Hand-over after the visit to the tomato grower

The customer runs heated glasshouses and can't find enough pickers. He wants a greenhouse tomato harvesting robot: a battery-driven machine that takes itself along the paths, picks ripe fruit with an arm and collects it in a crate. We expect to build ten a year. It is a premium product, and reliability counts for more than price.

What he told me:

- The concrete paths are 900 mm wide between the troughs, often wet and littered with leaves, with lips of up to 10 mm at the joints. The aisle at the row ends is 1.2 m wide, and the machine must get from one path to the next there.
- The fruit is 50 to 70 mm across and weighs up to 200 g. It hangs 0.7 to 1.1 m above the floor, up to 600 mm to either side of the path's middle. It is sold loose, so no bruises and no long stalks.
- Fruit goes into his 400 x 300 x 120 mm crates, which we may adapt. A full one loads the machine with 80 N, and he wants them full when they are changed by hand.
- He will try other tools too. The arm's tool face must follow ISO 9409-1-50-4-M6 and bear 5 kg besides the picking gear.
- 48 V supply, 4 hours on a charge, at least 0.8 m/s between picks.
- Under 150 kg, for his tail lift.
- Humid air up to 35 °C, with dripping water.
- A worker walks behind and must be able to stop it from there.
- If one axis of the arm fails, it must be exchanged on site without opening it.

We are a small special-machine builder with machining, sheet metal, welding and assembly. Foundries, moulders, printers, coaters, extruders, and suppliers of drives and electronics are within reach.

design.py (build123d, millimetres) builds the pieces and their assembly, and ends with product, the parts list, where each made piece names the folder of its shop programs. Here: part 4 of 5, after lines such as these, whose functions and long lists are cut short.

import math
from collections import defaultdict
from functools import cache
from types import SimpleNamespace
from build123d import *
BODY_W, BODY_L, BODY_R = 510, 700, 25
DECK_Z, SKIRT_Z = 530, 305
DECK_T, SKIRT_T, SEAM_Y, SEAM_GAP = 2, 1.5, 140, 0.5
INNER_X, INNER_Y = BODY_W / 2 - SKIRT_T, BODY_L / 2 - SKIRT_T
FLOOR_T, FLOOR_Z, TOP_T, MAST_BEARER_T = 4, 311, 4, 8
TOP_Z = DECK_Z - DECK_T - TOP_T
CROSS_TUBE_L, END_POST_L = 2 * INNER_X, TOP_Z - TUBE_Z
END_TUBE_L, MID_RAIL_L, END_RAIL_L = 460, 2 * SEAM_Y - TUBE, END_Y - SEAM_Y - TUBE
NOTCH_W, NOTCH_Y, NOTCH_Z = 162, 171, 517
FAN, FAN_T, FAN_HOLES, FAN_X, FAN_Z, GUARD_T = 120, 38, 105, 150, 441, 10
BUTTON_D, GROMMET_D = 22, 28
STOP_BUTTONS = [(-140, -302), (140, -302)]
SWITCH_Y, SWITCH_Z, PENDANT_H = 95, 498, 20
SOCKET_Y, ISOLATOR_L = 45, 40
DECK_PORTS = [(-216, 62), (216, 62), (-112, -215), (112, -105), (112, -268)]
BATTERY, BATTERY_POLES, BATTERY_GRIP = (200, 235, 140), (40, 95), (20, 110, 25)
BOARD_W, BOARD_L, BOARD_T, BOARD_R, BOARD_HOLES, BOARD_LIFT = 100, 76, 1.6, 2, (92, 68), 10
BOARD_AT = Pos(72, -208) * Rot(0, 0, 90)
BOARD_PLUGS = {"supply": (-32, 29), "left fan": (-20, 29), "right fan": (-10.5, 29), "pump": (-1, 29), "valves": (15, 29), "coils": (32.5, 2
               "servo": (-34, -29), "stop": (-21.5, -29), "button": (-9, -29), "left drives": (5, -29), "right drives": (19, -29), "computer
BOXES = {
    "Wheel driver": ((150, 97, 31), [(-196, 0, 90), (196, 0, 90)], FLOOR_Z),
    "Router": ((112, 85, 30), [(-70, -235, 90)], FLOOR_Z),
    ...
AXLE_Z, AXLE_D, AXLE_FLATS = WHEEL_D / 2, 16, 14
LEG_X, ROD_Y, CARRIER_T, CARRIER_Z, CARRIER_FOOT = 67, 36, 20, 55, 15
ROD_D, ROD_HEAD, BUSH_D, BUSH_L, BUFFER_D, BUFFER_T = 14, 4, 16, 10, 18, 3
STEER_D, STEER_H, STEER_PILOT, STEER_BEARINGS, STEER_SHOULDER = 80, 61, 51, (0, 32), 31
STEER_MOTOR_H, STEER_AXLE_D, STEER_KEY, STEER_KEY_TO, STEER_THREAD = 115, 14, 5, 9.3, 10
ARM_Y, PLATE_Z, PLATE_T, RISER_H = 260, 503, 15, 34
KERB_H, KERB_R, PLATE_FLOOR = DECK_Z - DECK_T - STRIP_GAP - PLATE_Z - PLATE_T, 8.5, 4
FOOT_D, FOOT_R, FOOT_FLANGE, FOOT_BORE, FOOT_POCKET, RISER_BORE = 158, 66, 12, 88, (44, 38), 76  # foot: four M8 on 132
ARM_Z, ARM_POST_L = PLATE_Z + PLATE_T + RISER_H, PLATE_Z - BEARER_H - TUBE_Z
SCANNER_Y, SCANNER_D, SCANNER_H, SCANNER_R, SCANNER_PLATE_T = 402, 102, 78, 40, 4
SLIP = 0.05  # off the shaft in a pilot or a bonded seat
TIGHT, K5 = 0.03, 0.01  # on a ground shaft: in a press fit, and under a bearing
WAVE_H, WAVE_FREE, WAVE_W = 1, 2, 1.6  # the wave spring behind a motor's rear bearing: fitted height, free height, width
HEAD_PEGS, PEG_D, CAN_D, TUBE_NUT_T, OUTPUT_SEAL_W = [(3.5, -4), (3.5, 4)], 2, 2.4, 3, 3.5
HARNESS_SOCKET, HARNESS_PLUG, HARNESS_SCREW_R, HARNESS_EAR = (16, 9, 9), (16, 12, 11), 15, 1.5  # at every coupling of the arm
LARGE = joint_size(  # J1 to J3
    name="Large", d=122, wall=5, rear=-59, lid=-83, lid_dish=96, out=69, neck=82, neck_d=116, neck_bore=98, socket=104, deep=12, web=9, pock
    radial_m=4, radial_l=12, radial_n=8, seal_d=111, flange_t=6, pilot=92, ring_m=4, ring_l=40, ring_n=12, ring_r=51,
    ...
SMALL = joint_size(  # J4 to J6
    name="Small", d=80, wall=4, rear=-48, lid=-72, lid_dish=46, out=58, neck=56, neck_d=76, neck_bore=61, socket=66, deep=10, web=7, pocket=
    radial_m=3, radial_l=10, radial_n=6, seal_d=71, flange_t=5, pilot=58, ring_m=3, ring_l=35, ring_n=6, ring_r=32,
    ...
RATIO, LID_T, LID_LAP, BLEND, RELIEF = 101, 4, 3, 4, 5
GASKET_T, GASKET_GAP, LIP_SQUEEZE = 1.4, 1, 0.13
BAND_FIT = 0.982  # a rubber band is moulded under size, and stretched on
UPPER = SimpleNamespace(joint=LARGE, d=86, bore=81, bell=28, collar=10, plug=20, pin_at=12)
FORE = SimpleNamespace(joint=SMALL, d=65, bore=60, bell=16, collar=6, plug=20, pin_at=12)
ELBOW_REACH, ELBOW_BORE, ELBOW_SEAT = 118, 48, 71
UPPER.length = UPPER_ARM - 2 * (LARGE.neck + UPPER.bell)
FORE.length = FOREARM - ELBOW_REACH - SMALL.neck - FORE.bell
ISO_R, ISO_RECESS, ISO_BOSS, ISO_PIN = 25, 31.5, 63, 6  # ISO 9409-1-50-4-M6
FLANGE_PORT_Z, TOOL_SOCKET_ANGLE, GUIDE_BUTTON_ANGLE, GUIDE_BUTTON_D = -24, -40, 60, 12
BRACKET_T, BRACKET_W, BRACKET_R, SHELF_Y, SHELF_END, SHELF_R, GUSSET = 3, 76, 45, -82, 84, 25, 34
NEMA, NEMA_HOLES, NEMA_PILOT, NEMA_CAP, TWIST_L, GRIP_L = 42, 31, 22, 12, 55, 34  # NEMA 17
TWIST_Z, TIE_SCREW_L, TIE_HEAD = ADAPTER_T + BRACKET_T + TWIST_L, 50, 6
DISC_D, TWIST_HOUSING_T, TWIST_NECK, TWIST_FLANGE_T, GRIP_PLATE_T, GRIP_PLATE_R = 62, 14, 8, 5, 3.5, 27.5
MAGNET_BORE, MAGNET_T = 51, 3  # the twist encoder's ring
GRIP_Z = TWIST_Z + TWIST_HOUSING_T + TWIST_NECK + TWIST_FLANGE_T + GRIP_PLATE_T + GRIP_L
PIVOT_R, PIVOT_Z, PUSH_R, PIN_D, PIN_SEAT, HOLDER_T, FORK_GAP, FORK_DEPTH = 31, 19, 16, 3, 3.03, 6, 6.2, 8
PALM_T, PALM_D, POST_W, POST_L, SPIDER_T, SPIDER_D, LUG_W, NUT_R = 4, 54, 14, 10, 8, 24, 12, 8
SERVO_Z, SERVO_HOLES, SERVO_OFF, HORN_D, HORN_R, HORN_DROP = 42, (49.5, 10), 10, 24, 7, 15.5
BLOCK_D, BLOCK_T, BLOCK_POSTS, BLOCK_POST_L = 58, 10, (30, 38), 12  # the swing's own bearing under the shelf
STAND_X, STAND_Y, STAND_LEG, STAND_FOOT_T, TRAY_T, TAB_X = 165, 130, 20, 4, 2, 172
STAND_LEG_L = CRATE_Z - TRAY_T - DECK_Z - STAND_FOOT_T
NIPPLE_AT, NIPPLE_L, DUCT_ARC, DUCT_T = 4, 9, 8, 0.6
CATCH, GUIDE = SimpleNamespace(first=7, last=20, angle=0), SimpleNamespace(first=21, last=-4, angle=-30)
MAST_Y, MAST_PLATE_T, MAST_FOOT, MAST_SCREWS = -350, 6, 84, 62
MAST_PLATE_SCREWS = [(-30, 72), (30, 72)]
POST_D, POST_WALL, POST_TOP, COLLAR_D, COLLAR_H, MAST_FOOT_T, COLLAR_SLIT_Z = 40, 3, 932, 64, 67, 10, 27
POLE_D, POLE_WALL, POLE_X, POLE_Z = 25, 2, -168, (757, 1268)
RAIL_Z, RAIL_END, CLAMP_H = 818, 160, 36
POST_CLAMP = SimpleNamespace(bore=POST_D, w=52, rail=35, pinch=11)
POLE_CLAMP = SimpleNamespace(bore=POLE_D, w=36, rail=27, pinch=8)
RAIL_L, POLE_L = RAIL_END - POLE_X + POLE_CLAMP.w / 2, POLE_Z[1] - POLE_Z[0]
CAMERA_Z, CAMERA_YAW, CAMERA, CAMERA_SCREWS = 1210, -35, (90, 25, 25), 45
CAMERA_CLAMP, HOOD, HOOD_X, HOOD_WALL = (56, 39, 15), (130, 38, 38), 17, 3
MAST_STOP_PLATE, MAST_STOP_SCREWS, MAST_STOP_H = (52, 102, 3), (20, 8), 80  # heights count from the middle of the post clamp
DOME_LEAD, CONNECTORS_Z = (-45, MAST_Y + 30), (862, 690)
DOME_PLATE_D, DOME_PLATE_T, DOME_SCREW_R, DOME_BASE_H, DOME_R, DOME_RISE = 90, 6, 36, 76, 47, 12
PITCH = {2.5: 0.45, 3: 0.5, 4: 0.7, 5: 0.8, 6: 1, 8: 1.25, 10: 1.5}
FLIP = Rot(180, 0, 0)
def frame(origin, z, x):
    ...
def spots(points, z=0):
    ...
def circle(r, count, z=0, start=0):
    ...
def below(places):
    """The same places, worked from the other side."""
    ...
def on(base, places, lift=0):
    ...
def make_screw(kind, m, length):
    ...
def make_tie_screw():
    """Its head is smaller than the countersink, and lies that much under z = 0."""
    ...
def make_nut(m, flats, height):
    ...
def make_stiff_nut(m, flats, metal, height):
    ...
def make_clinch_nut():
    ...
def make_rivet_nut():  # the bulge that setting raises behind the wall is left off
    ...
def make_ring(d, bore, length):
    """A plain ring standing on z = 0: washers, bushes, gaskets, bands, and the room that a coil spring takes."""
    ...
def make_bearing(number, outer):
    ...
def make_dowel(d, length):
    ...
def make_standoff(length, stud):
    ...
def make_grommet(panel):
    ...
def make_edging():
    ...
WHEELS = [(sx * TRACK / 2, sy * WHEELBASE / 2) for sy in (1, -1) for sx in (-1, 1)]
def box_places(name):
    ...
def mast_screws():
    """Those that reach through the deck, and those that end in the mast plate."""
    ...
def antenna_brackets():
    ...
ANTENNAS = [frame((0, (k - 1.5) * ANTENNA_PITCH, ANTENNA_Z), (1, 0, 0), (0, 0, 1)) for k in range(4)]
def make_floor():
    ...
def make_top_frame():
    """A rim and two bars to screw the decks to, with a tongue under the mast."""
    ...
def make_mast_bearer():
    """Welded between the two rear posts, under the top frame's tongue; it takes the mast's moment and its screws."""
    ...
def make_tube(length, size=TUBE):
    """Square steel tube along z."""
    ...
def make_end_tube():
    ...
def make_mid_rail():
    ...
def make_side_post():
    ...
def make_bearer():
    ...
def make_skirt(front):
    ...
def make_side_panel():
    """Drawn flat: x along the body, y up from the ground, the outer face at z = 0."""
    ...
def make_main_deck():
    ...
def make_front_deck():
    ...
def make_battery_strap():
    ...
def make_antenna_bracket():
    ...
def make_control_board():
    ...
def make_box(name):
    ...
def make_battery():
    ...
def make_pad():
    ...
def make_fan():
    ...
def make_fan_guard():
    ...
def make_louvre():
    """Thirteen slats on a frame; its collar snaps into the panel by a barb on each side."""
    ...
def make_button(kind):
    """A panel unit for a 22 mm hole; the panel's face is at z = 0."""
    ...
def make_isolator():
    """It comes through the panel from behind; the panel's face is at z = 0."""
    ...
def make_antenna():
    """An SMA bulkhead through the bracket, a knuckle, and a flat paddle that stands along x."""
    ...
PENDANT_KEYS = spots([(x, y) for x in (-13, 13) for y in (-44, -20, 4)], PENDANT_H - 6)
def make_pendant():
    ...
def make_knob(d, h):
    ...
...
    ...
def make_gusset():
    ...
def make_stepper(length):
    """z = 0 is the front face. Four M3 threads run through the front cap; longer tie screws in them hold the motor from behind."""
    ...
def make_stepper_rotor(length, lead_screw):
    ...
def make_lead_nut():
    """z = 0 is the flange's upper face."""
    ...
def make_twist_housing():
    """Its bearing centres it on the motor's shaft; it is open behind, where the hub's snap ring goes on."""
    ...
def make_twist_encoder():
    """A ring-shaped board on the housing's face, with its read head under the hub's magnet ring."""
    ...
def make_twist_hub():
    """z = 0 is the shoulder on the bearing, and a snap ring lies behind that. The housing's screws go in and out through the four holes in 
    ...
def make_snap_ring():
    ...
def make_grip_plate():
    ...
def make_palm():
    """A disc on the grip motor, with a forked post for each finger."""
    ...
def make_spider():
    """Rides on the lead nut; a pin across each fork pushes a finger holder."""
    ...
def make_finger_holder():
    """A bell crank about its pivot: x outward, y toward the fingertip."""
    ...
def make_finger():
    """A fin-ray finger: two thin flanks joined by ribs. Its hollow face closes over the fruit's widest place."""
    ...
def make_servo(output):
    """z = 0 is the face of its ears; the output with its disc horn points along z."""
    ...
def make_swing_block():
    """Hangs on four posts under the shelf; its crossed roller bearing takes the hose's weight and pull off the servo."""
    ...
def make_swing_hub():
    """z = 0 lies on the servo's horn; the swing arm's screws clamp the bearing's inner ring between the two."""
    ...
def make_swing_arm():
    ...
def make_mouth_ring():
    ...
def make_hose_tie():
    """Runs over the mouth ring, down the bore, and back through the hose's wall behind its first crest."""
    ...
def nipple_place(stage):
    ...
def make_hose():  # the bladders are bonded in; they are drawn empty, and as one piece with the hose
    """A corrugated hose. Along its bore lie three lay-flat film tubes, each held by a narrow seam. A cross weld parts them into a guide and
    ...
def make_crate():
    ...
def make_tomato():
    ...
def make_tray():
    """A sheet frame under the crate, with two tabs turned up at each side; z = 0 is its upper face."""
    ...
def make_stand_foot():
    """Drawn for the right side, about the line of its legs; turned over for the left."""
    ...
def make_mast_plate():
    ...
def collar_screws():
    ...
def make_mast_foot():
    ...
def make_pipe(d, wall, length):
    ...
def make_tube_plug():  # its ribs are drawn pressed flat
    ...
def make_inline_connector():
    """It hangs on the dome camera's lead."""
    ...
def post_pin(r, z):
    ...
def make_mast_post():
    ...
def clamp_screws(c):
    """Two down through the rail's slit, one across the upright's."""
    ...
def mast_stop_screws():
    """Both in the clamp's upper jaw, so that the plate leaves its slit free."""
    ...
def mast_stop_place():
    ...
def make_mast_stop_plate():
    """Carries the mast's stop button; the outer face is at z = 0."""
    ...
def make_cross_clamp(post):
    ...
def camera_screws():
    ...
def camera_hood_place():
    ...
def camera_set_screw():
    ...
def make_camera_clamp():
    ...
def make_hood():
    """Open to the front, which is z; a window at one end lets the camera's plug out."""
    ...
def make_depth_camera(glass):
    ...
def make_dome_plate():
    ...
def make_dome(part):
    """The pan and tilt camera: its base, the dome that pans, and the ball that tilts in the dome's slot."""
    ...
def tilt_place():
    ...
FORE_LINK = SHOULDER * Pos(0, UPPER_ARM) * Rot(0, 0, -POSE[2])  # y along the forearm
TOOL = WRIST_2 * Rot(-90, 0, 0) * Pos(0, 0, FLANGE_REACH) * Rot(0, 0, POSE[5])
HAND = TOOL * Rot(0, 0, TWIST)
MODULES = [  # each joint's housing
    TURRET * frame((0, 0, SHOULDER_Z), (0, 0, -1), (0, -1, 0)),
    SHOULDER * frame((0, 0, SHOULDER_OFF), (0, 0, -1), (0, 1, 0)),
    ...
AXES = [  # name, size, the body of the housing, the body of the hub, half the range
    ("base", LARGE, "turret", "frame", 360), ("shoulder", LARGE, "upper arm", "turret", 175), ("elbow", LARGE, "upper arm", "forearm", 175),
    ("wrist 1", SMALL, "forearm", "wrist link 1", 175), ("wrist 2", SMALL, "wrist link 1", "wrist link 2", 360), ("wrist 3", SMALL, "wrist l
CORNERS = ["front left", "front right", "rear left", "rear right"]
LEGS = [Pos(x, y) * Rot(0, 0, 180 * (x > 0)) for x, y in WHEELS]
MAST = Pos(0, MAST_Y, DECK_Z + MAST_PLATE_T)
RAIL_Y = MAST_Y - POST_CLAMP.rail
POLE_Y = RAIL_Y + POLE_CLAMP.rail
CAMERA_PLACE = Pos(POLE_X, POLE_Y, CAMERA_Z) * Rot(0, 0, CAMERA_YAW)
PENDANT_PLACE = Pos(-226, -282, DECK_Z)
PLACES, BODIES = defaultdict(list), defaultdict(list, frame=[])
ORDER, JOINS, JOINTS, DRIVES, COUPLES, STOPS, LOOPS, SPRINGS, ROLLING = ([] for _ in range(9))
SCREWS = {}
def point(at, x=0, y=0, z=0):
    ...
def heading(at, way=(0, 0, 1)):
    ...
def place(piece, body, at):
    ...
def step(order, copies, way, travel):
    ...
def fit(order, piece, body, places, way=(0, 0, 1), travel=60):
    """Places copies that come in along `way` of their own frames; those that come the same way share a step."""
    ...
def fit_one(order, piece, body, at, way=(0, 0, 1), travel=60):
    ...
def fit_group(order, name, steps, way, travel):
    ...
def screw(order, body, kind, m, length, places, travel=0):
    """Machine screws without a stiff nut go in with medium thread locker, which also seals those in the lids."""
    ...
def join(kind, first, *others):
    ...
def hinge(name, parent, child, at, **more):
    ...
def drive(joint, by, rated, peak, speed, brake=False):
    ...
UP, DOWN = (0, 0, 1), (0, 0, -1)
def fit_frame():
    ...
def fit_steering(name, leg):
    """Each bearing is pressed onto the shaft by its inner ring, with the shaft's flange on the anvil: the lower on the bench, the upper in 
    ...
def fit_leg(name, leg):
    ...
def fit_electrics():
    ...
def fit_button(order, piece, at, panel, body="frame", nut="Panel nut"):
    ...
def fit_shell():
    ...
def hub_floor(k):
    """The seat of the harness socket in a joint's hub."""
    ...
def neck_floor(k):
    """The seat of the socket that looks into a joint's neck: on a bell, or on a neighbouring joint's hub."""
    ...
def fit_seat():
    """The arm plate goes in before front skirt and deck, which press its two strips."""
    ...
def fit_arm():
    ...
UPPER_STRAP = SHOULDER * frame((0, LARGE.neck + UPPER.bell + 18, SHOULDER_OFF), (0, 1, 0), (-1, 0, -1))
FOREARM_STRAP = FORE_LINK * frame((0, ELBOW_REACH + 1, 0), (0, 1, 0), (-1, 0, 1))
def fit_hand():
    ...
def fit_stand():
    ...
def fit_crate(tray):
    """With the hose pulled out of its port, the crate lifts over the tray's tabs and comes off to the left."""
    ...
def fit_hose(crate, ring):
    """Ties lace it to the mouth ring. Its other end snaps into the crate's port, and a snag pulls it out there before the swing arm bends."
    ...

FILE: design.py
def fit_mast():
    f = "frame"
    fit_one(ORDER, "Mast plate", f, MAST)
    screw(ORDER, f, "Button", 6, 20, on(MAST, spots(MAST_PLATE_SCREWS)))
    foot = fit_one(ORDER, "Mast foot", f, MAST)
    for places, length in zip(mast_screws(), (30, 16)):
        screw(ORDER, f, "Cap", 6, length, on(MAST, places, MAST_FOOT_T))
    post = fit_one(ORDER, "Mast post", f, MAST * Pos(0, 0, MAST_FOOT_T), UP, 70)
    screw(ORDER, f, "Cap", 5, 16, on(MAST, collar_screws()))
    post_at, pole_at = Pos(0, MAST_Y, RAIL_Z), Pos(POLE_X, POLE_Y, RAIL_Z)
    post_clamp = fit_one(ORDER, "Post clamp", f, post_at, UP, 150)
    rail_at = frame((POLE_X - POLE_CLAMP.w / 2, RAIL_Y, RAIL_Z), (1, 0, 0), UP)
    rail = fit_one(ORDER, "Rail", f, rail_at, DOWN, 200)
    screw(ORDER, f, "Cap", 5, 20, on(post_at, clamp_screws(POST_CLAMP)))
    stop, stop_at = [], mast_stop_place()
    fit_one(stop, "Mast stop plate", f, stop_at)
    fit_button(stop, "Mast stop button", stop_at * Pos(0, MAST_STOP_H), MAST_STOP_PLATE[2])
    fit_group(ORDER, "mast stop", stop, (0, -1, 0), 60)
    screw(ORDER, f, "Button", 4, 10, on(stop_at, mast_stop_screws()))
    pole_clamp = fit_one(ORDER, "Pole clamp", f, pole_at, (-1, 0, 0), 45)
    pole = fit_one(ORDER, "Pole", f, Pos(POLE_X, POLE_Y, POLE_Z[0]), UP, 90)
    screw(ORDER, f, "Cap", 5, 20, on(pole_at, clamp_screws(POLE_CLAMP)))
    join("clamp", post, foot, post_clamp)
    join("clamp", rail, post_clamp, pole_clamp)
    join("clamp", pole, pole_clamp)
    join("press", rail, *fit(ORDER, "Tube plug", f, [rail_at * FLIP, rail_at * Pos(0, 0, RAIL_L)], UP, 20))
    camera, hood = [], CAMERA_PLACE * camera_hood_place()
    fit_one(camera, "Camera clamp", f, CAMERA_PLACE)
    fit_one(camera, "Camera hood", f, hood)
    step(camera, [place(name, f, hood * Pos(0, 0, HOOD_WALL)) for name in ("Depth camera", "Depth camera glass")], heading(hood), 45)
    screw(camera, f, "Cap", 3, 45, on(CAMERA_PLACE, camera_screws()))
    fit_group(ORDER, "depth camera", camera, UP, 90)
    screw(ORDER, f, "Set", 6, 8, [CAMERA_PLACE * camera_set_screw() * Pos(0, 0, 8 - (CAMERA_CLAMP[1] - POLE_D) / 2)])
    join("press", pole, fit_one(ORDER, "Tube plug", f, Pos(POLE_X, POLE_Y, POLE_Z[1]), UP, 20))
    dome, top = [], Pos(0, MAST_Y, POST_TOP)
    at = top * Pos(0, 0, DOME_PLATE_T)
    fit_one(dome, "Dome plate", f, top)
    parts = [place("Dome base", f, at), place("Dome", "dome", at), place("Dome ball", "dome ball", at * tilt_place())]
    step(dome, parts, UP, 30)
    screw(dome, f, "Cap", 4, 12, on(top, below(circle(DOME_SCREW_R, 3, 0, 90))))
    fit_group(ORDER, "dome camera", dome, UP, 40)
    screw(ORDER, f, "Sunk", 4, 10, on(top, post_pin(POST_D / 2, -12)))
    fit(ORDER, "Dome connector", f, [Pos(*DOME_LEAD, z) for z in CONNECTORS_Z], (-1, 0, 0), 30)
    hinge("dome pan", f, "dome", at, range=[-175, 175])
    hinge("dome tilt", "dome", "dome ball", at * tilt_place(), range=[-20, 70])
    drive("dome pan", parts[:2], 0.2, 0.3, 100)
    drive("dome tilt", parts[1:], 0.1, 0.15, 60)


def fit_pendant(deck):
    top = PENDANT_PLACE * Pos(0, 42, PENDANT_H)
    parts = [place(name, "frame", at) for name, at in (("Pendant", PENDANT_PLACE), ("Pendant stop collar", top), ("Pendant stop knob", top * Pos(0, 0, 8)))]
    step(ORDER, parts + [place("Pendant key", "frame", at) for at in on(PENDANT_PLACE, PENDANT_KEYS)], UP, 40)
    join("rests", parts[0], deck)


def lay_out():
    fit_frame()
    for name, leg in zip(CORNERS, LEGS):
        fit_steering(name, leg)
        fit_leg(name, leg)
    fit_electrics()
    fit_seat()
    deck = fit_shell()
    fit_arm()
    tray = fit_stand()
    ring = fit_hand()
    fit_mast()
    fit_hose(fit_crate(tray), ring)
    fit_pendant(deck)


# ================================================================ cables
CABLES = []
SHEATH, RED_WIRE, WHITE_WIRE, GREY_WIRE, AIR_TUBE = "black rubber", "#b3261e plastic", "white plastic", "#8d9096 plastic", "#5aa9dd plastic"


def lead(d, finish, *way, bend=4):
    """A cable with its corners rounded to `bend` diameters, as far as they have room.

    The way lists points. A pair (x, y) keeps the height, a number keeps x and y, and a name is the body that carries the points after it.
    """
    body, points = "frame", []
    for entry in way:
        if isinstance(entry, str):
            body = entry
        elif isinstance(entry, (int, float)):
            points.append((body, Vector(points[-1][1].X, points[-1][1].Y, entry)))
        else:
            points.append((body, Vector(*entry) if len(entry) == 3 else Vector(*entry, points[-1][1].Z)))
    legs = [b - a for (_, a), (_, b) in zip(points, points[1:])]
    ways = [leg.normalized() for leg in legs]
    wants = [0, *(bend * d * math.tan(math.radians(a.get_angle(b)) / 2) for a, b in zip(ways, ways[1:])), 0]
    shares = [min(1, leg.length / max(a + b, 1e-9)) for leg, a, b in zip(legs, wants, wants[1:])]
    through = [(*points[0], ways[0])]
    for k, (body, corner) in enumerate(points[1:-1], 1):
        cut = wants[k] * min(shares[k - 1:k + 1])
        through += [(body, corner - ways[k - 1] * cut, ways[k - 1]), (body, corner + ways[k] * cut, ways[k])]
    through.append((*points[-1], ways[-1]))
    kept = [now for now, ahead in zip(through, through[1:]) if (ahead[1] - now[1]).length > 0.5] + through[-1:]
    CABLES.append({"d": d, "finish": finish, "through": [[body, [round(v, 2) for v in at], [round(v, 4) for v in way]] for body, at, way in kept]})


def terminal(name, side, along, copy=0):
    """On one of a box's two terminal strips."""
    _, length, h = BOXES[name][0]
    return point(box_places(name)[copy], along, side * (length / 2 - 6), h + 6)


def level(copy, side, along, out=0):
    """Beside a wheel driver's terminal strip, `out` from its middle toward the box's edge. Cables leave it level, under the battery's way out."""
    _, length, h = BOXES["Wheel driver"][0]
    return point(box_places("Wheel driver")[copy], along, side * (length / 2 - 6 + out), h + 3)


def plug(name, along=0):
    return point(BOARD_AT * Pos(along, 0), *BOARD_PLUGS[name], FLOOR_Z + BOARD_LIFT + BOARD_T)


def onto(end):
    """Level over a terminal, then down onto it."""
    return end[:2], end


def port(k, dx=0, dy=0):
    return DECK_PORTS[k][0] + dx, DECK_PORTS[k][1] + dy


def into_computer(y, z):
    """Level into a socket on the computer's inner side."""
    x = BOXES["Computer"][1][0][0] - BOXES["Computer"][0][1] / 2
    return (x - 45, y, z), (x, y, z)


def wire_power():
    bus = lambda side, k: terminal("Fuse block", side, 9 * k)
    pole = lambda copy, along: terminal("Contactor", -1, along, copy)
    x, y, z, inner = BATTERY_POLES[0] + 8, BATTERY_POLES[1], FLOOR_Z + BATTERY[2] + 8, BODY_W / 2 - ISOLATOR_L
    lead(8, RED_WIRE, (x, y, z), (118, y), (118, 160, 440), (105, 178, 385), terminal("Fuse holder", -1, -15))
    lead(8, RED_WIRE, terminal("Fuse holder", 1, 15), 450, (140, 160, 470), (150, -SWITCH_Y + 5, SWITCH_Z), (inner, -SWITCH_Y + 5))
    lead(8, RED_WIRE, (inner, -SWITCH_Y - 5, SWITCH_Z), (138, -SWITCH_Y - 5), (130, 180, 485), (108, 259, 450), bus(-1, -2))
    lead(6, SHEATH, (BODY_W / 2 - 30, -SOCKET_Y, SWITCH_Z), (60, -SOCKET_Y), FLOOR_Z + BATTERY[2])
    lead(8, SHEATH, (-x, y, z), (-100, y), (-100, 215, 455), (84, 259, 455), bus(1, -2))
    lead(8, RED_WIRE, bus(1, 1), 425, *onto(pole(0, 12)))
    lead(8, RED_WIRE, pole(0, -12), 432, *onto(pole(1, 12)))
    lead(8, RED_WIRE, pole(1, -12), 440, *onto(bus(1, -1)))
    lead(2.5, RED_WIRE, pole(1, 6), 396, *onto(terminal("Precharge fuse", 1, -8)))
    lead(2.5, RED_WIRE, terminal("Precharge fuse", -1, 8), 378, (35, 254), (-5, 254), *onto(terminal("Precharge relay", -1, 10)))
    lead(2.5, RED_WIRE, terminal("Precharge relay", -1, -10), 378, *onto(terminal("Precharge resistor", 1, 18)))
    lead(2.5, RED_WIRE, terminal("Precharge resistor", -1, -18), 390, *onto(pole(1, -6)))
    lead(2, RED_WIRE, terminal("Precharge fuse", -1, 3), 398, (35, 196), (112, 150), (112, -140), *onto(plug("bus", -1.25)))
    lead(2, RED_WIRE, bus(1, -2.8), 401, (40, 200), (113, 153), (113, -140), *onto(plug("bus", 1.25)))
    lead(5, SHEATH, bus(1, 2), 385, *onto(terminal("Converter 12 V", 1, 24)))
    lead(8, SHEATH, bus(-1, -1), 390, (124, 215), (124, 160, 345), (124, 45), level(1, 1, 45, 4), bend=3)
    lead(8, SHEATH, bus(1, 0), 410, (-30, 245), (-124, 245), (-124, 160, 345), (-124, 45), level(0, -1, 45, 4), bend=3)
    lead(8, SHEATH, bus(-1, 0), 415, (122, 215), port(3, 4, 4), 625, *onto(terminal("Arm controller", -1, 60)))
    lead(4, RED_WIRE, bus(-1, 1), 424, (128, 215), port(3, -4, 6), 606, *onto(terminal("Arm controller", -1, 75)))
    lead(5, SHEATH, bus(-1, 2), 432, (134, 215), port(3, 5, -4), 615, *onto(terminal("Converter 24 V", 1, 50)))
    lead(4, RED_WIRE, terminal("Converter 24 V", 1, -20), 612, (-10, 20, 584), *onto(terminal("Stepper driver", -1, 25)))  # down under the shoulder's sweep
    fused = lambda along: terminal("Fuse block 12 V", 1, along)
    lead(7, RED_WIRE, terminal("Converter 12 V", -1, 24), 388, (45, 200), (109, 150), (109, -135), (126, -165), (126, -308), *onto(terminal("Fuse block 12 V", -1, -8)), bend=3.2)
    lead(5, RED_WIRE, fused(-12), 378, *onto(plug("supply")))
    lead(4, SHEATH, fused(-4), 396, (20, -190), *onto(terminal("Router", -1, 45)))
    lead(5, SHEATH, fused(4), 452, port(3, 0, -2), 600, *into_computer(-185, 600))


def wire_wheels():
    for k, (name, leg) in enumerate(zip(CORNERS, LEGS)):
        x, y = WHEELS[k]
        sx, sy, copy = math.copysign(1, x), math.copysign(1, y), int(x > 0)
        motor_z, axle = FLOOR_Z + STEER_H + STEER_MOTOR_H - 25, LEG_X - CARRIER_T / 2 + 38
        lead(6, SHEATH, level(copy, -sx, 70 * sy), (238 * sx, 85 * sy), (x, 125 * sy), (x, 160 * sy), motor_z, (x, y - 30 * sy), bend=3)
        # 380 hang under the floor; either lock takes 330 of that.
        lead(8, SHEATH, level(copy, sx, 70 * sy), (150 * sx, 165 * sy), (132 * sx, y, 400), (5 * sx, y), 45, (48 * sx, y),
             f"{name} carrier", point(leg, axle + 38, 0, AXLE_Z), point(leg, axle, 0, AXLE_Z), bend=3.5)
    for name, s in (("left drives", -1), ("right drives", 1)):
        lead(4, GREY_WIRE, plug(name), 365, (120 * s, -165), (135 * s, -140, 345), (135 * s, -45), level(int(s > 0), s, -45, 4), bend=3)


def wire_controls():
    under = lambda k, dx: (STOP_BUTTONS[k][0] + dx, STOP_BUTTONS[k][1], DECK_Z - 30)
    relay = lambda side, along: terminal("Safety relay", side, along)
    high = TOP_Z - 7  # along the left side, over the battery's way out
    for name, s in (("left fan", -1), ("right fan", 1)):
        lead(3, RED_WIRE, plug(name), 410, (110 * s, -300, FAN_Z), (FAN_X * s, -320), (FAN_X * s, -BODY_L / 2 - 1))
    lead(4, SHEATH, plug("stop"), 440, (60, -280), *onto(relay(1, 26)))
    lead(4, RED_WIRE, plug("coils"), 446, (-100, -276), *onto(relay(1, 18)))
    lead(4, SHEATH, relay(-1, 26), 470, *onto(under(0, -4)))
    lead(4, SHEATH, under(0, 4), 478, *onto(under(1, -4)))
    mast = lambda dz: point(mast_stop_place(), 0, MAST_STOP_H + dz, -30)
    lead(4, SHEATH, under(1, 4), 480, port(4, 4), 620, (42, MAST_Y), mast(5)[2], mast(5))
    lead(4, SHEATH, mast(-5), (36, MAST_Y), 612, port(4, -4), 460, (-120, -285), *onto(relay(-1, 10)))
    for copy in (0, 1):
        x = -136 - 5 * copy
        lead(4, SHEATH, relay(1, 2 + 8 * copy), high, (x, -240), (x, 170), *onto(terminal("Contactor", 1, 0, copy)))
    lead(4, SHEATH, relay(-1, 0), high, (-146, -240), (-146, 170), (-130, 226, 465), *onto(terminal("Precharge relay", 1, 0)))
    lead(5, SHEATH, relay(1, -8), 497, port(2, 5, -5), 620, *onto(terminal("Arm controller", -1, -60)))
    lead(3, SHEATH, plug("button"), 490, (-125, -165, high), (-180, SWITCH_Y - 4), (-205, SWITCH_Y - 4, SWITCH_Z), (30 - BODY_W / 2, SWITCH_Y - 4))
    lead(3, SHEATH, relay(1, -26), high, (-175, -200), (-175, SWITCH_Y + 4), (-205, SWITCH_Y + 4, SWITCH_Z), (30 - BODY_W / 2, SWITCH_Y + 4))
    lead(3, RED_WIRE, plug("pump"), 500, (-60, -190), port(2, 5, 4), 600, (-112, 20), *onto(terminal("Air pump", -1, 0)))
    for finish, dx, z, side in ((RED_WIRE, 1, 594, -1), (SHEATH, -2, 590, 1)):
        lead(3, finish, plug("valves"), 506, (-60, -180), port(2, dx, 8), z, (-118, 10), *onto(terminal("Valve block", side, -10)))
    lead(4, WHITE_WIRE, plug("computer"), 420, (110, -135, 440), (*port(3, -4, 1), 480), 585, *into_computer(-215, 585))
    lead(5, WHITE_WIRE, terminal("Router", -1, -45), 480, port(2, -6, -2), 610, (-40, -235, 575), (90, -235, 600), *into_computer(-230, 600), bend=10)
    lead(5, WHITE_WIRE, (30 - BODY_W / 2, SOCKET_Y - 5, SWITCH_Z), (-205, SOCKET_Y - 5), (-165, 20, high), (-150, -150), (-100, -190, 450), *onto(terminal("Router", -1, -15)))
    lead(5, WHITE_WIRE, terminal("Arm controller", -1, 30), 615, *into_computer(-150, 615))
    lead(3, WHITE_WIRE, terminal("Arm controller", 1, -20), 600, *onto(terminal("Stepper driver", -1, 10)))
    spare = [(x + 5 * turn, y - 5 * turn, z) for turn in range(4) for x, y, z in ((-128, -262, 640), (-118, -268, 556), (-42, -262, 545), (-52, -256, 630))]
    lead(6, SHEATH, point(PENDANT_PLACE, 0, 64, 10), point(PENDANT_PLACE, 0, 125, 10), (-190, -125, 590), (-132, -150, 630), *spare, (-40, -200, 636), *onto(terminal("Arm controller", -1, -40)), bend=7)
    lead(4, SHEATH, terminal("Arm controller", -1, -75), 612, port(2), 503, *onto(relay(1, -17)))
    for k, at in enumerate(on(at, ANTENNAS)[n] for at in antenna_brackets() for n in range(4)):
        s, n = 2 * (k // 4) - 1, k % 4
        lead(2, "#b08060 plastic", point(at, z=-9), point(at, z=-18 - 2.5 * (3 - n)), port(k // 4, -s * 2.5 * (3 - n), 0), high + 3 - 2.2 * n, (128 * s, 20), (128 * s, -160),
             (-80, -175 - 4 * k, 430), *onto(terminal("Router", 1, 45 - 10 * k)))


def wire_sensors():
    z, rear = DECK_Z + 3, BOXES["Computer"][1][0][1] - BOXES["Computer"][0][0] / 2
    hood = CAMERA_PLACE * camera_hood_place()
    lead(5, SHEATH, point(hood, -CAMERA[0] / 2, 0, 14), point(hood, -72, 0, 14), point(hood, -84, 0, -22), (-48, -408, 1130), (-44, -405, 1030), (-104, -350, 945), (-180, -320, 912), (-238, -312, 855),
         (-228, -312, 760), (-130, -316, 640), (-70, -256, 575), (60, -256, 570), (110, -335, z + 1), (215, -335, z + 1), (236, -325, 600), (226, rear, 615), bend=40)
    top = POST_TOP + DOME_PLATE_T
    lead(5, WHITE_WIRE, (*DOME_LEAD, top), 560, (-112, -290, 590), (*port(2, -2, -8), 630), 470, *onto(terminal("Router", -1, -30)), bend=12)
    y = MAST_Y + 42
    lead(4, SHEATH, (20, y + 4, top), 850, (62, y, 822), (140, y, 815), (140, y, 785), (8, y, 790), 690, (8, y, 600), (95, -215, 600), (*port(3, -2, -8), 590), 468, *onto(terminal("Fuse block 12 V", 1, 12)))
    lead(5, SHEATH, (36, SCANNER_Y - 36, DECK_Z + 1), (92, 325, z + 2), (98, 170, z + 2), (120, 90, 585), (130, -120, 580), *into_computer(-165, 570), bend=12)


def wire_air():
    """The tubes to the hose stay under the shoulder's sweep, and rise only beneath the crate."""
    lead(4, AIR_TUBE, terminal("Air pump", 1, -15), 595, *onto(terminal("Valve block", 1, 10)))
    for k, stage in enumerate((CATCH, GUIDE)):
        lead(4, AIR_TUBE, terminal("Valve block", -1, 16 - 10 * k), 592, (110, -62 - 8 * k), 632, (205, -62 - 8 * k, 640), *(point(nipple_place(stage), z=NIPPLE_L + z) for z in (25, -0.4)))


def in_bundle(j, n):
    """Core n among the three that pass a centre tube."""
    return (0.3 if n else -0.6) * j.core, -0.55 * n * j.core


def through_tube(k, n):
    """Core n from a drive's first socket through the centre tube of its joint, to the socket in the hub."""
    _, j, case, out, _ = AXES[k]
    at, socket = MODULES[k], MODULES[k] * drive_sockets(j)[0] * Pos(0, core_offset(j, n), -4)
    loop = j.board_z - BOARD_T - 4 - 3.1 * j.core
    return [case, point(socket), point(socket, z=-3.1 * j.core), point(at, *in_bundle(j, n), loop), out, point(at, *in_bundle(j, n), j.web_z)]


def plug_level(j, floor, n):
    """On a harness plug's axis, at the height of core n."""
    return floor * Pos(0, 0, HARNESS_SOCKET[2] + HARNESS_PLUG[2] / 2 - n * (j.core + 0.2))


def service_loop(j, floor, n, rise=0):
    """Half a turn or a little more round a harness plug, and into it; it may come down from `rise` above."""
    at, r = plug_level(j, floor, n), j.pocket / 3
    corners = [(-r, -r / 2, rise), (-r / 2, -r)] if rise else [(0, -r)]
    return [point(at, *corner) for corner in corners + [(r, -r), (r, r), (0, r), (0, HARNESS_PLUG[1] / 2)]]


def through_neck(k, n):
    """Core n from a drive's second socket round the board's edge and along the casing, to the plug in the neck."""
    _, j, case, _, _ = AXES[k]
    socket, out = MODULES[k] * drive_sockets(j)[1] * Pos(0, core_offset(j, n), -4), (j.plate_d + j.cavity) / 4 + 1 - j.way_r
    return [case, point(socket), point(socket, z=-3.1 * j.core), point(socket, out, 0, -3.1 * j.core), point(socket, out, 0, -j.board_z - j.pocket / 5), *service_loop(j, neck_floor(k), n)]


def wire_arm():
    loops = [(x, y, DECK_Z + 5 + 10 * turn + 2.5 * k) for turn in range(3) for k, (x, y) in enumerate(((135, 105), (135, -245), (-135, -245), (-135, 105)))]
    socket = Pos(0, ARM_Y, PLATE_Z + PLATE_T) * arm_socket_place()
    lead(10, GREY_WIRE, point(socket, z=25.6), (0, 112, DECK_Z + 11), *loops[:-1], (-135, 60, 590), (-70, 0, 642), terminal("Arm controller", 1, -70), bend=5)
    for n, finish in ((-1, RED_WIRE), (0, SHEATH), (1, WHITE_WIRE)):  # plus, minus, the CAN pair
        behind = lambda k, z: point(neck_floor(k), 0, (3.4 if k == 1 else -3.4) * n, -z)
        ways = [(AXES[k][1], run(k, n)) for k in range(len(AXES)) for run in (through_tube, through_neck)] + [
            (LARGE, [*(point(socket, 3.4 * n, 0, z) for z in (-10, 15 - FOOT_D / 2)), *service_loop(LARGE, hub_floor(0), n, 22)]),
            (LARGE, ["upper arm", behind(1, 0), behind(1, 50), point(neck_floor(1), 28, 3.4 * n, -95), point(neck_floor(2), 28, -3.4 * n, -95), behind(2, 50), behind(2, 0)]),
            (SMALL, ["forearm", behind(3, 0), behind(3, FORE.length + ELBOW_REACH - 20), *service_loop(LARGE, hub_floor(2), n, 30)])]
        for j, way in ways:
            lead(CAN_D if n > 0 else j.core, finish, *way, bend=3.1)
    supply, signal, side, r = plug_level(SMALL, hub_floor(5), 0), plug_level(SMALL, hub_floor(5), -1), HARNESS_PLUG[1] / 2, SMALL.pocket / 3
    lead(SMALL.core, SHEATH, "flange", point(supply, 0, side), point(supply, 0, r), point(supply, -r, r, 3), point(TOOL, -r, 0, FLANGE_PORT_Z), point(TOOL, z=FLANGE_PORT_Z),
         point(TOOL * flange_socket_place(), z=-7), bend=3.1)
    lead(1.5, WHITE_WIRE, "flange", point(signal, 0, side), point(signal, 0, 2 * side), *(point(TOOL * guide_button_place(), z=z) for z in (-r, -9)))
    for at, (_, j, case, _, _) in zip(MODULES, AXES):
        roof, (motor, *others) = j.cover_z + 6, [at * place * Pos(0, 0, -4) for place in drive_sockets(j)[2:]]
        for n, hole in zip((-1, 0, 1), on(at, lead_holes(j, j.brake_z))):
            x, y, loop = n * (j.phase + 0.2), j.way_r + j.way_d / 4, j.board_z - BOARD_T - 4 - 3.1 * j.phase
            lead(j.phase, RED_WIRE, case, point(hole, z=j.stator_z - j.stator_l - j.brake_z), point(hole, z=-2), point(at, x, y, roof + 2), point(at, x, y, loop),
                 point(motor, x, 0, -3.1 * j.phase), point(motor, x), bend=3.1)
        y, loop = j.way_r - 1, j.board_z - BOARD_T - 7.5
        lead(0.9, WHITE_WIRE, case, point(at, -1, y - 1.5, j.brake_z - j.brake_l), point(at, -1, y, loop), point(others[0], z=-3.5), point(others[0]))
        lead(0.9, GREY_WIRE, case, point(at, j.track_r + 2, 6, roof + 0.7), point(at, j.track_r, y - 5, roof + 1), point(at, 1, y, roof + 3), point(at, 1, y, loop), point(others[1], z=-3.5), point(others[1]))
    j, at = SMALL, MODULES[5]
    lead(1.5, WHITE_WIRE, AXES[5][2], point(at, 0, -5, j.lid + 9), point(at, 0, -5, j.lid + 14), point(at, 0, -15, j.lid + 14), point(at, 0, -15, j.board_z - BOARD_T))


def wire_hand():
    """Two cables outside the arm: one for the steppers, and one for the servo and the twist encoder. A loose loop on the deck feeds the base's turn, and a bight behind the hand feeds the wrist's."""
    starts = ([terminal("Stepper driver", 1, -20), 600, (-125, 85)], [plug("servo"), 460, (-100, -235), port(2, -6, 4), 626, (-106, 0, 604), (-135, 75, 600)])
    for k, (start, end) in enumerate(zip(starts, ((-NEMA / 2, 0, 45), (-10, SHELF_Y + 20, SERVO_Z + 10)))):
        s, gap = 2 * k - 1, 7 * k
        strap = lambda at, d: [point(at, d / 2 + 3.5, 3.2 * s, z) for z in (-10, 30)]
        lead(6, SHEATH, *start, (-205 - gap, 105, 545), (-205 - gap, 225 + gap, 536), (-105, 225 + gap, 540), (-90 + gap, 160, 575), "turret", (-75 - gap, 150, 650),
             "upper arm", *strap(UPPER_STRAP, UPPER.d), (-225, 150, 765 - 5 * gap), (-335, 215, 850 - 4 * gap),
             "forearm", *(point(FORE_LINK, x, y + gap, z) for x, y, z in ((20, 40, -78), (-62, 72, -42), (-56, 100, 22))), *strap(FOREARM_STRAP, FORE.d),
             (-90, 172, 1000 - gap), "wrist link 1", (10, 205 + gap, 1088), (105, 215 + gap, 1108), (155, 115 + gap, 1065), "wrist link 2", (215, 120, 1000 + gap),
             "flange", point(TOOL, end[0] - 55, *end[1:]), point(TOOL, *end), bend=20)
    lead(3, RED_WIRE, "flange", point(TOOL, NEMA / 2, 0, 50), point(TOOL, 62, 0, 50), point(TOOL, 38, 62, 70), "hand", point(HAND, -38, 62, 90),
         point(HAND, -62, 0, GRIP_Z - 20), point(HAND, -NEMA / 2, 0, GRIP_Z - 20), bend=10)
    z = TWIST_Z + TWIST_HOUSING_T + BOARD_T / 2
    lead(1.5, GREY_WIRE, "flange", point(TOOL, -10, SHELF_Y + 24, SERVO_Z + 20), point(TOOL, -42, SHELF_Y + 24, SERVO_Z + 20), point(TOOL, -42, 0, z), point(TOOL, -DISC_D / 2, 0, z), bend=6)


def cables():
    for wire in (wire_power, wire_wheels, wire_controls, wire_sensors, wire_air, wire_arm, wire_hand):
        wire()
    return CABLES


# ================================================================ materials and bought parts
S235, DC01, C45, CRMO, STAINLESS = "mild steel S235", "steel DC01", "steel C45", "alloy steel 42CrMo4", "stainless steel 304"
AL6061, AL5052, A356 = "aluminium 6061-T6", "aluminium 5052-H32", "aluminium A356"
GREEN, BLACK, RED, GREY, PEARL, SILVER, ZINC = "#23963f paint", "#1c1c1e paint", "#8c1428 paint", "#a3a5ab paint", "#cfcfd0 paint", "aluminium", "zinc steel"
HUB_MOTOR = "hub servo motor 10 inch, 48 V 250 W, 12 N m, with solid tyre, encoder and parking brake"
STEERING_MOTOR = "servo gearmotor 48 V 100 W, planetary 50:1, with absolute encoder and CAN driver"
TWIST_MOTOR = "stepper motor NEMA 17, 24 V 1.5 A, 0.55 N m"
GRIP_MOTOR = "stepper motor NEMA 17, 24 V 1 A, with lead screw T8x2 and nut"
SERVO = "waterproof hobby servo IP67, 3.4 N m, 12 V 1.5 A, 270 degrees, with disc horn"
SCANNER = "16-line laser scanner 12 V 10 W"
DEPTH_CAMERA = "stereo depth camera, USB 3, 5 V 3 W"
DOME_CAMERA = "pan and tilt dome camera 12 V 12 W, with its two motors"
PENDANT = "arm control pendant 24 V 1 W, six keys on a serial line, and a stop switch with two normally closed contacts"
STEERING_BEARING = "deep groove ball bearing 6005-2RS, sealed, 25 x 47 x 12"
SWING_BEARING = "crossed roller bearing RB2008, sealed, 20 x 36 x 8"
TWIST_ENCODER = "absolute magnetic ring encoder 62 mm, 12 V, with 12 V pulse-width output"
STANDARDS = {"Cap": "ISO4762 M", "Button": "ISO7380 M", "Sunk": "ISO10642 M", "Set": "ISO4026 M"}


def made(name, material, finish, **more):
    return {"folder": name.lower().replace(" ", "_"), "material": material, "finish": finish, **more}


def bought(name, finish, grams, threads=None, **more):
    return {"bought": name, "finish": finish, "grams": grams, **({"threads": threads} if threads else {}), **more}


def male(d, pitch, z0, z1):
    return [{"male": True, "d": d, "pitch": pitch, "from": [0, 0, z0], "to": [0, 0, z1]}]


def female(places, d, depth, pitch=None):
    return [{"male": False, "d": d, "pitch": pitch or PITCH[d], "from": point(at), "to": point(at, z=-depth)} for at in places]


def standoff(length, stud):
    return bought(f"hexagon standoff M3 x {length:g}, male and female", "brass", round(0.2 * length, 1), male(3, 0.5, 0, -stud) + female([Pos(0, 0, length)], 3, 7))


def joint_parts(j):
    n, g = j.name, j.grams
    reducer = f"strain wave reducer size {j.size}, {RATIO}:1, high-torque hat type {j.reducer_d} x {j.hub_z - j.base_z:g}, hollow, with crossed roller bearing"
    motor, brake = f"frameless motor {j.stator_d} mm, 48 V, {j.motor}", f"spring-applied brake {j.brake_d} mm, {j.hold} N m, 24 V 5 W, its disc floating on a splined hub"
    return {
        f"{n} flexspline": bought(reducer, "steel", g["ring"]),
        f"{n} rigid ring": bought(reducer, "steel", g["output"], female(circle(j.hub_r, j.hub_n, j.hub_z), j.hub_m, 12)),
        f"{n} wave generator": bought(reducer, "steel", g["cam"]),
        f"{n} stator": bought(motor, "copper", g["stator"]),
        f"{n} rotor": bought(motor, "steel", g["rotor"]),
        f"{n} brake": bought(brake, "blackened steel", g["brake"]),
        f"{n} brake disc": bought(brake, "steel", g["disc"]),
        f"{n} motor encoder ring": bought(f"magnetic encoder ring {j.encoder_d} x {j.end_d}", "blackened steel", g["encoder"]),
        f"{n} output encoder ring": bought(f"magnetic encoder ring {j.encoder_d} x {j.tail_journal}", "blackened steel", g["encoder"] + 2),
        f"{n} drive": bought(f"ring-shaped servo drive board {j.casing_d + 2} mm, 48 V, {j.amps} A peak, CAN, with 24 V step-down for the brake, output encoder head and turn counter",
                             "green plastic", g["drive"]),
        f"{n} tube nut": bought(f"thin nut M{j.tail_journal}x{j.tube_pitch}", "steel", g["nut"], female([Pos(0, 0, TUBE_NUT_T)], j.tail_journal, TUBE_NUT_T, j.tube_pitch)),
        f"{n} wave spring": bought(f"wave washer for a {j.bearing_d} mm bearing seat, three waves, {j.wave_t} thick, {WAVE_FREE} high", "steel", g["wave"], material="spring steel", flexible=True),
        f"{n} standoff": standoff(standoff_length(j), 13),
        f"{n} lip seal": bought(f"rotary lip seal {j.socket} x {j.seal_d} x {OUTPUT_SEAL_W}", "black rubber", 6, material="rubber NBR"),
        f"{n} hub seal": bought("rotary lip seal {} x {} x {}".format(*j.hub_seal), "black rubber", 1.5, material="rubber NBR"),
        f"{n} casing seal": bought("rotary lip seal {} x {} x {}".format(*j.casing_seal), "black rubber", 2, material="rubber NBR"),
        f"{n} lid gasket": bought(f"die-cut foam gasket {j.d} x {j.d - j.wall} x {GASKET_T}", "#9a9ca0 rubber", 0.3, material="foam"),
        f"{n} lead sleeve": bought(f"nylon insulating sleeve {j.sleeve} x {j.sleeve - 1}", "white plastic", 0.1, material="PA6"),
        f"{n} band": bought(f"rubber sealing band {j.neck_d} x {j.deep - 2}", j.band, 5, material="rubber EPDM")}


def screw_parts():
    return {name: {"bought": f"{STANDARDS[kind]}{m}x{length}"} for name, (kind, m, length) in SCREWS.items()}


def copies(name, piece):
    return [at * piece for at in PLACES[name]]


if __name__ == "__main__":
    lay_out()
    assembly = Compound(children=[
        *copies("Floor", make_floor()),  # Floor
        *copies("End tube", make_end_tube()),  # End tube
        *copies("Cross tube", make_tube(CROSS_TUBE_L)),  # Cross tube
        *copies("Mid rail", make_mid_rail()),  # Mid rail
        *copies("End rail", make_tube(END_RAIL_L)),  # End rail
        *copies("Side post", make_side_post()),  # Side post
        *copies("End post", make_tube(END_POST_L)),  # End post
        *copies("Arm post", make_tube(ARM_POST_L)),  # Arm post
        *copies("Arm bearer", make_bearer()),  # Arm bearer
        *copies("Mast bearer", make_mast_bearer()),  # Mast bearer
        *copies("Top frame", make_top_frame()),  # Top frame
        *copies("Front skirt", make_skirt(True)),  # Front skirt
        *copies("Rear skirt", make_skirt(False)),  # Rear skirt
        *copies("Side panel", make_side_panel()),  # Side panel
        *copies("Main deck", make_main_deck()),  # Main deck
        *copies("Front deck", make_front_deck()),  # Front deck
        *copies("Battery strap", make_battery_strap()),  # Battery strap
        *copies("Antenna bracket", make_antenna_bracket()),  # Antenna bracket
        *copies("Control board", make_control_board()),  # Control board
        *copies("Steering housing", make_steering_housing()),  # Steering housing
        *copies("Steering shaft", make_steering_shaft()),  # Steering shaft
        *copies("Steering spacer", make_steering_spacer()),  # Steering spacer
        *copies("Yoke", make_yoke()),  # Yoke
        *copies("Fork tube", make_fork_tube()),  # Fork tube
        *copies("Fork rod", make_fork_rod()),  # Fork rod
        *copies("Spring", make_spring()),  # Spring
        *copies("Spring seat", make_spring_seat()),  # Spring seat
        *copies("Axle carrier", make_carrier()),  # Axle carrier
        *copies("Arm plate", make_arm_plate()),  # Arm plate
        *copies("Scanner plate", make_scanner_plate()),  # Scanner plate
        *copies("Riser", make_riser()),  # Riser
        *copies("Foot", make_foot()),  # Foot
        *copies("Red housing", make_housing("Large")),  # Red housing
        *copies("Grey housing", make_housing("Large")),  # Grey housing
        *copies("Wrist housing", make_housing("Small")),  # Wrist housing
        *copies("Large hub", make_hub("Large")),  # Large hub
        *copies("Large centre tube", make_centre_tube("Large")),  # Large centre tube
        *copies("Large casing", make_casing("Large")),  # Large casing

        *copies("Large motor shaft", make_motor_shaft("Large")),  # Large motor shaft
        *copies("Large end plate", make_end_plate("Large")),  # Large end plate
        *copies("Large brake cover", make_brake_cover("Large")),  # Large brake cover
        *copies("Large lid", make_lid("Large")),  # Large lid
        *copies("Small hub", make_hub("Small")),  # Small hub
        *copies("Small centre tube", make_centre_tube("Small")),  # Small centre tube
        *copies("Small casing", make_casing("Small")),  # Small casing
        *copies("Small motor shaft", make_motor_shaft("Small")),  # Small motor shaft
        *copies("Small end plate", make_end_plate("Small")),  # Small end plate
        *copies("Small brake cover", make_brake_cover("Small")),  # Small brake cover
        *copies("Small lid", make_lid("Small")),  # Small lid
        *copies("Button lid", make_lid("Small", True)),  # Button lid
        *copies("Large bell", make_bell("Upper")),  # Large bell
        *copies("Small bell", make_bell("Fore")),  # Small bell
        *copies("Upper arm tube", make_arm_tube("Upper")),  # Upper arm tube
        *copies("Forearm tube", make_arm_tube("Fore")),  # Forearm tube
        *copies("Elbow", make_elbow()),  # Elbow
        *copies("Tool flange", make_tool_flange()),  # Tool flange
        *copies("Tool adapter", make_adapter()),  # Tool adapter
        *copies("Tool bracket", make_tool_bracket()),  # Tool bracket
        *copies("Gusset", make_gusset()),  # Gusset
        *copies("Twist housing", make_twist_housing()),  # Twist housing
        *copies("Twist hub", make_twist_hub()),  # Twist hub
        *copies("Grip plate", make_grip_plate()),  # Grip plate
        *copies("Palm", make_palm()),  # Palm
        *copies("Spider", make_spider()),  # Spider
        *copies("Finger holder", make_finger_holder()),  # Finger holder
        *copies("Finger", make_finger()),  # Finger
        *copies("Swing block", make_swing_block()),  # Swing block
        *copies("Swing hub", make_swing_hub()),  # Swing hub
        *copies("Swing arm", make_swing_arm()),  # Swing arm
        *copies("Mouth ring", make_mouth_ring()),  # Mouth ring
        *copies("Tray", make_tray()),  # Tray
        *copies("Stand leg", make_tube(STAND_LEG_L, STAND_LEG)),  # Stand leg
        *copies("Stand foot", make_stand_foot()),  # Stand foot
        *copies("Mast plate", make_mast_plate()),  # Mast plate
        *copies("Mast foot", make_mast_foot()),  # Mast foot
        *copies("Mast post", make_mast_post()),  # Mast post
        *copies("Post clamp", make_cross_clamp(True)),  # Post clamp
        *copies("Pole clamp", make_cross_clamp(False)),  # Pole clamp
        *copies("Rail", make_pipe(POLE_D, POLE_WALL, RAIL_L)),  # Rail
        *copies("Pole", make_pipe(POLE_D, POLE_WALL, POLE_L)),  # Pole
        *copies("Camera clamp", make_camera_clamp()),  # Camera clamp
        *copies("Camera hood", make_hood()),  # Camera hood
        *copies("Dome plate", make_dome_plate()),  # Dome plate
        *copies("Mast stop plate", make_mast_stop_plate()),  # Mast stop plate
        *copies("Wheel driver", make_box("Wheel driver")),  # Wheel driver
        *copies("Router", make_box("Router")),  # Router
        *copies("Converter 12 V", make_box("Converter 12 V")),  # Converter 12 V
        *copies("Contactor", make_box("Contactor")),  # Contactor
        *copies("Precharge resistor", make_box("Precharge resistor")),  # Precharge resistor
        *copies("Precharge relay", make_box("Precharge relay")),  # Precharge relay
        *copies("Precharge fuse", make_box("Precharge fuse")),  # Precharge fuse
        *copies("Fuse block 12 V", make_box("Fuse block 12 V")),  # Fuse block 12 V
        *copies("Safety relay", make_box("Safety relay")),  # Safety relay
        *copies("Fuse holder", make_box("Fuse holder")),  # Fuse holder
        *copies("Fuse block", make_box("Fuse block")),  # Fuse block
        *copies("Converter 24 V", make_box("Converter 24 V")),  # Converter 24 V
        *copies("Arm controller", make_box("Arm controller")),  # Arm controller
        *copies("Air pump", make_box("Air pump")),  # Air pump
        *copies("Valve block", make_box("Valve block")),  # Valve block
        *copies("Stepper driver", make_box("Stepper driver")),  # Stepper driver
        *copies("Computer", make_box("Computer")),  # Computer
        *copies("Battery", make_battery()),  # Battery
        *copies("Fan", make_fan()),  # Fan
        *copies("Fan guard", make_fan_guard()),  # Fan guard
        *copies("Louvre", make_louvre()),  # Louvre
        *copies("Stop button", make_button("stop")),  # Stop button
        *copies("Mast stop button", make_button("stop")),  # Mast stop button
        *copies("Power button", make_button("power")),  # Power button
        *copies("Isolator", make_isolator()),  # Isolator
        *copies("Panel nut", make_nut(BUTTON_D, 25, 4)),  # Panel nut
        *copies("Floor grommet", make_grommet(FLOOR_T)),  # Floor grommet
        *copies("Deck grommet", make_grommet(DECK_T)),  # Deck grommet
        *copies("Oblong grommet", make_edging()),  # Oblong grommet
        *copies("Antenna", make_antenna()),  # Antenna
        *copies("Antenna nut", make_nut(6, 8, 2)),  # Antenna nut
        *copies("Board standoff", make_standoff(BOARD_LIFT, 4)),  # Board standoff
        *copies("Pendant", make_pendant()),  # Pendant
        *copies("Pendant key", make_knob(18, 7.5)),  # Pendant key
        *copies("Pendant stop collar", make_knob(33, 8)),  # Pendant stop collar
        *copies("Pendant stop knob", make_knob(30, 15)),  # Pendant stop knob
        *copies("Scanner foot", make_scanner("foot")),  # Scanner foot
        *copies("Scanner window", make_scanner("window")),  # Scanner window
        *copies("Scanner top", make_scanner("top")),  # Scanner top
        *copies("Lock nut", make_lock_nut()),  # Lock nut
        *copies("Steering motor", make_steering_motor(False)),  # Steering motor
        *copies("Steering motor shaft", make_steering_motor(True)),  # Steering motor shaft
        *copies("Fork bush", make_ring(BUSH_D + TIGHT, ROD_D, BUSH_L)),  # Fork bush
        *copies("Rebound buffer", make_ring(BUFFER_D, ROD_D + 0.5, BUFFER_T)),  # Rebound buffer
        *copies("Bump buffer", make_knob(BUFFER_D - 2, BUFFER_T)),  # Bump buffer
        *copies("Fork bolt", make_fork_bolt()),  # Fork bolt
        *copies("Stiff nut M3", make_stiff_nut(3, 5.5, 2.4, 4)),  # Stiff nut M3
        *copies("Stiff nut M4", make_stiff_nut(4, 7, 3.2, 5)),  # Stiff nut M4
        *copies("Stiff nut M10", make_stiff_nut(10, 16, 8.4, 11.4)),  # Stiff nut M10
        *copies("Clinch nut", make_clinch_nut()),  # Clinch nut
        *copies("Rivet nut", make_rivet_nut()),  # Rivet nut
        *copies("Battery pad", make_pad()),  # Battery pad
        *copies("Deck strip", make_seat_strip(INNER_Y - NOTCH_Y)),  # Deck strip
        *copies("Skirt strip", make_seat_strip(PLATE_Z + PLATE_T + KERB_H - NOTCH_Z)),  # Skirt strip
        *copies("Charging socket", make_button("socket")),  # Charging socket
        *copies("Service socket", make_button("socket")),  # Service socket
        *copies("Hub motor axle", make_hub_motor("axle")),  # Hub motor axle
        *copies("Hub motor shell", make_hub_motor("shell")),  # Hub motor shell
        *copies("Tyre", make_hub_motor("tyre")),  # Tyre
        *copies("Axle nut", make_nut(AXLE_D, 24, 16.4)),  # Axle nut
        *copies("Bearing 6005 outer", make_bearing("6005", True)),  # Bearing 6005 outer
        *copies("Bearing 6005 inner", make_bearing("6005", False)),  # Bearing 6005 inner
        *copies("Bearing 6805 outer", make_bearing("6805", True)),  # Bearing 6805 outer
        *copies("Bearing 6805 inner", make_bearing("6805", False)),  # Bearing 6805 inner
        *copies("Bearing 6804 outer", make_bearing("6804", True)),  # Bearing 6804 outer
        *copies("Bearing 6804 inner", make_bearing("6804", False)),  # Bearing 6804 inner
        *copies("Bearing 6803 outer", make_bearing("6803", True)),  # Bearing 6803 outer
        *copies("Bearing 6803 inner", make_bearing("6803", False)),  # Bearing 6803 inner
        *copies("Bearing 6800 outer", make_bearing("6800", True)),  # Bearing 6800 outer
        *copies("Bearing 6800 inner", make_bearing("6800", False)),  # Bearing 6800 inner
        *copies("Bearing RB2008 outer", make_bearing("RB2008", True)),  # Bearing RB2008 outer
        *copies("Bearing RB2008 inner", make_bearing("RB2008", False)),  # Bearing RB2008 inner
        *copies("Large flexspline", make_reducer("Large", "ring")),  # Large flexspline
        *copies("Large rigid ring", make_reducer("Large", "output")),  # Large rigid ring
        *copies("Large wave generator", make_reducer("Large", "cam")),  # Large wave generator
        *copies("Large stator", make_stator("Large")),  # Large stator
        *copies("Large rotor", make_rotor("Large")),  # Large rotor
        *copies("Large brake", make_brake("Large", False)),  # Large brake
        *copies("Large brake disc", make_brake("Large", True)),  # Large brake disc
        *copies("Large motor encoder ring", make_ring(LARGE.encoder_d, LARGE.end_d, 3)),  # Large motor encoder ring
        *copies("Large output encoder ring", make_output_ring("Large")),  # Large output encoder ring
        *copies("Large tube nut", make_nut(LARGE.tail_journal, LARGE.tube_nut, TUBE_NUT_T)),  # Large tube nut
        *copies("Large wave spring", make_wave_spring("Large")),  # Large wave spring
        *copies("Large drive", make_drive("Large")),  # Large drive
        *copies("Large standoff", make_standoff(standoff_length(LARGE), 13)),  # Large standoff
        *copies("Large lip seal", make_lip_seal(LARGE.socket, LARGE.seal_d, OUTPUT_SEAL_W)),  # Large lip seal
        *copies("Large hub seal", make_lip_seal(*LARGE.hub_seal)),  # Large hub seal
        *copies("Large casing seal", make_lip_seal(*LARGE.casing_seal)),  # Large casing seal
        *copies("Large lid gasket", make_ring(LARGE.d - 0.2, LARGE.d - LARGE.wall, GASKET_T)),  # Large lid gasket
        *copies("Large lead sleeve", make_ring(LARGE.sleeve - SLIP, LARGE.sleeve - 1, LARGE.plate_z + 1.5 - LARGE.brake_z)),  # Large lead sleeve
        *copies("Large band", make_ring(LARGE.neck_d + 4, BAND_FIT * LARGE.neck_d, LARGE.deep - 2)),  # Large band
        *copies("Small flexspline", make_reducer("Small", "ring")),  # Small flexspline
        *copies("Small rigid ring", make_reducer("Small", "output")),  # Small rigid ring
        *copies("Small wave generator", make_reducer("Small", "cam")),  # Small wave generator
        *copies("Small stator", make_stator("Small")),  # Small stator
        *copies("Small rotor", make_rotor("Small")),  # Small rotor
        *copies("Small brake", make_brake("Small", False)),  # Small brake
        *copies("Small brake disc", make_brake("Small", True)),  # Small brake disc
        *copies("Small motor encoder ring", make_ring(SMALL.encoder_d, SMALL.end_d, 3)),  # Small motor encoder ring
        *copies("Small output encoder ring", make_output_ring("Small")),  # Small output encoder ring
        *copies("Small tube nut", make_nut(SMALL.tail_journal, SMALL.tube_nut, TUBE_NUT_T)),  # Small tube nut
        *copies("Small wave spring", make_wave_spring("Small")),  # Small wave spring
        *copies("Small drive", make_drive("Small")),  # Small drive
        *copies("Small standoff", make_standoff(standoff_length(SMALL), 13)),  # Small standoff
        *copies("Small lip seal", make_lip_seal(SMALL.socket, SMALL.seal_d, OUTPUT_SEAL_W)),  # Small lip seal
        *copies("Small hub seal", make_lip_seal(*SMALL.hub_seal)),  # Small hub seal
        *copies("Small casing seal", make_lip_seal(*SMALL.casing_seal)),  # Small casing seal
        *copies("Small lid gasket", make_ring(SMALL.d - 0.2, SMALL.d - SMALL.wall, GASKET_T)),  # Small lid gasket
        *copies("Small lead sleeve", make_ring(SMALL.sleeve - SLIP, SMALL.sleeve - 1, SMALL.plate_z + 1.5 - SMALL.brake_z)),  # Small lead sleeve
        *copies("Small band", make_ring(SMALL.neck_d + 4, BAND_FIT * SMALL.neck_d, SMALL.deep - 2)),  # Small band
        *copies("Encoder read head", make_read_head()),  # Encoder read head
        *copies("Harness socket", make_harness_socket()),  # Harness socket
        *copies("Harness plug", make_harness_plug()),  # Harness plug
        *copies("Pause button", make_pause_button()),  # Pause button
        *copies("Button nut", make_nut(16, 19, 3)),  # Button nut
        *copies("Arm socket", make_socket(16, 10)),  # Arm socket
        *copies("Tool socket", make_socket(8, 7)),  # Tool socket
        *copies("Guide button", make_guide_button()),  # Guide button
        *copies("Upper arm strap", make_cable_strap(UPPER.d)),  # Upper arm strap
        *copies("Forearm strap", make_cable_strap(FORE.d)),  # Forearm strap
        *copies("Arm panel", make_arm_panel()),  # Arm panel
        *copies("Foot pin", make_dowel(ISO_PIN, 20)),  # Foot pin
        *copies("Flange pin", make_dowel(ISO_PIN, 14)),  # Flange pin
        *copies("Pivot pin", make_dowel(PIN_D, POST_W)),  # Pivot pin
        *copies("Push pin", make_dowel(PIN_D, LUG_W)),  # Push pin
        *copies("Twist motor", make_stepper(TWIST_L)),  # Twist motor
        *copies("Twist motor shaft", make_stepper_rotor(TWIST_L, False)),  # Twist motor shaft
        *copies("Tie screw", make_tie_screw()),  # Tie screw
        *copies("Twist encoder", make_twist_encoder()),  # Twist encoder
        *copies("Twist magnet ring", make_ring(DISC_D - 1, MAGNET_BORE, MAGNET_T)),  # Twist magnet ring
        *copies("Snap ring", make_snap_ring()),  # Snap ring
        *copies("Grip motor", make_stepper(GRIP_L)),  # Grip motor
        *copies("Lead screw", make_stepper_rotor(GRIP_L, True)),  # Lead screw
        *copies("Lead nut", make_lead_nut()),  # Lead nut
        *copies("Stop washer", make_ring(9, 3.2, 0.8)),  # Stop washer
        *copies("Servo", make_servo(False)),  # Servo
        *copies("Servo horn", make_servo(True)),  # Servo horn
        *copies("Block standoff", make_standoff(BLOCK_POST_L, 4)),  # Block standoff
        *copies("Hose", make_hose()),  # Hose
        *copies("Hose tie", make_hose_tie()),  # Hose tie
        *copies("Crate", make_crate()),  # Crate
        *copies("Tomato", make_tomato()),  # Tomato
        *copies("Depth camera", make_depth_camera(False)),  # Depth camera
        *copies("Depth camera glass", make_depth_camera(True)),  # Depth camera glass
        *copies("Dome base", make_dome("base")),  # Dome base
        *copies("Dome", make_dome("pan")),  # Dome
        *copies("Dome ball", make_dome("ball")),  # Dome ball
        *copies("Tube plug", make_tube_plug()),  # Tube plug
        *copies("Dome connector", make_inline_connector()),  # Dome connector
        *copies("Button screw M3x6", make_screw("Button", 3, 6)),  # Button screw M3x6
        *copies("Button screw M3x10", make_screw("Button", 3, 10)),  # Button screw M3x10
        *copies("Button screw M3x12", make_screw("Button", 3, 12)),  # Button screw M3x12
        *copies("Button screw M3x16", make_screw("Button", 3, 16)),  # Button screw M3x16
        *copies("Button screw M3x20", make_screw("Button", 3, 20)),  # Button screw M3x20
        *copies("Button screw M4x6", make_screw("Button", 4, 6)),  # Button screw M4x6
        *copies("Button screw M4x8", make_screw("Button", 4, 8)),  # Button screw M4x8
        *copies("Button screw M4x10", make_screw("Button", 4, 10)),  # Button screw M4x10
        *copies("Button screw M6x20", make_screw("Button", 6, 20)),  # Button screw M6x20
        *copies("Button screw M8x30", make_screw("Button", 8, 30)),  # Button screw M8x30
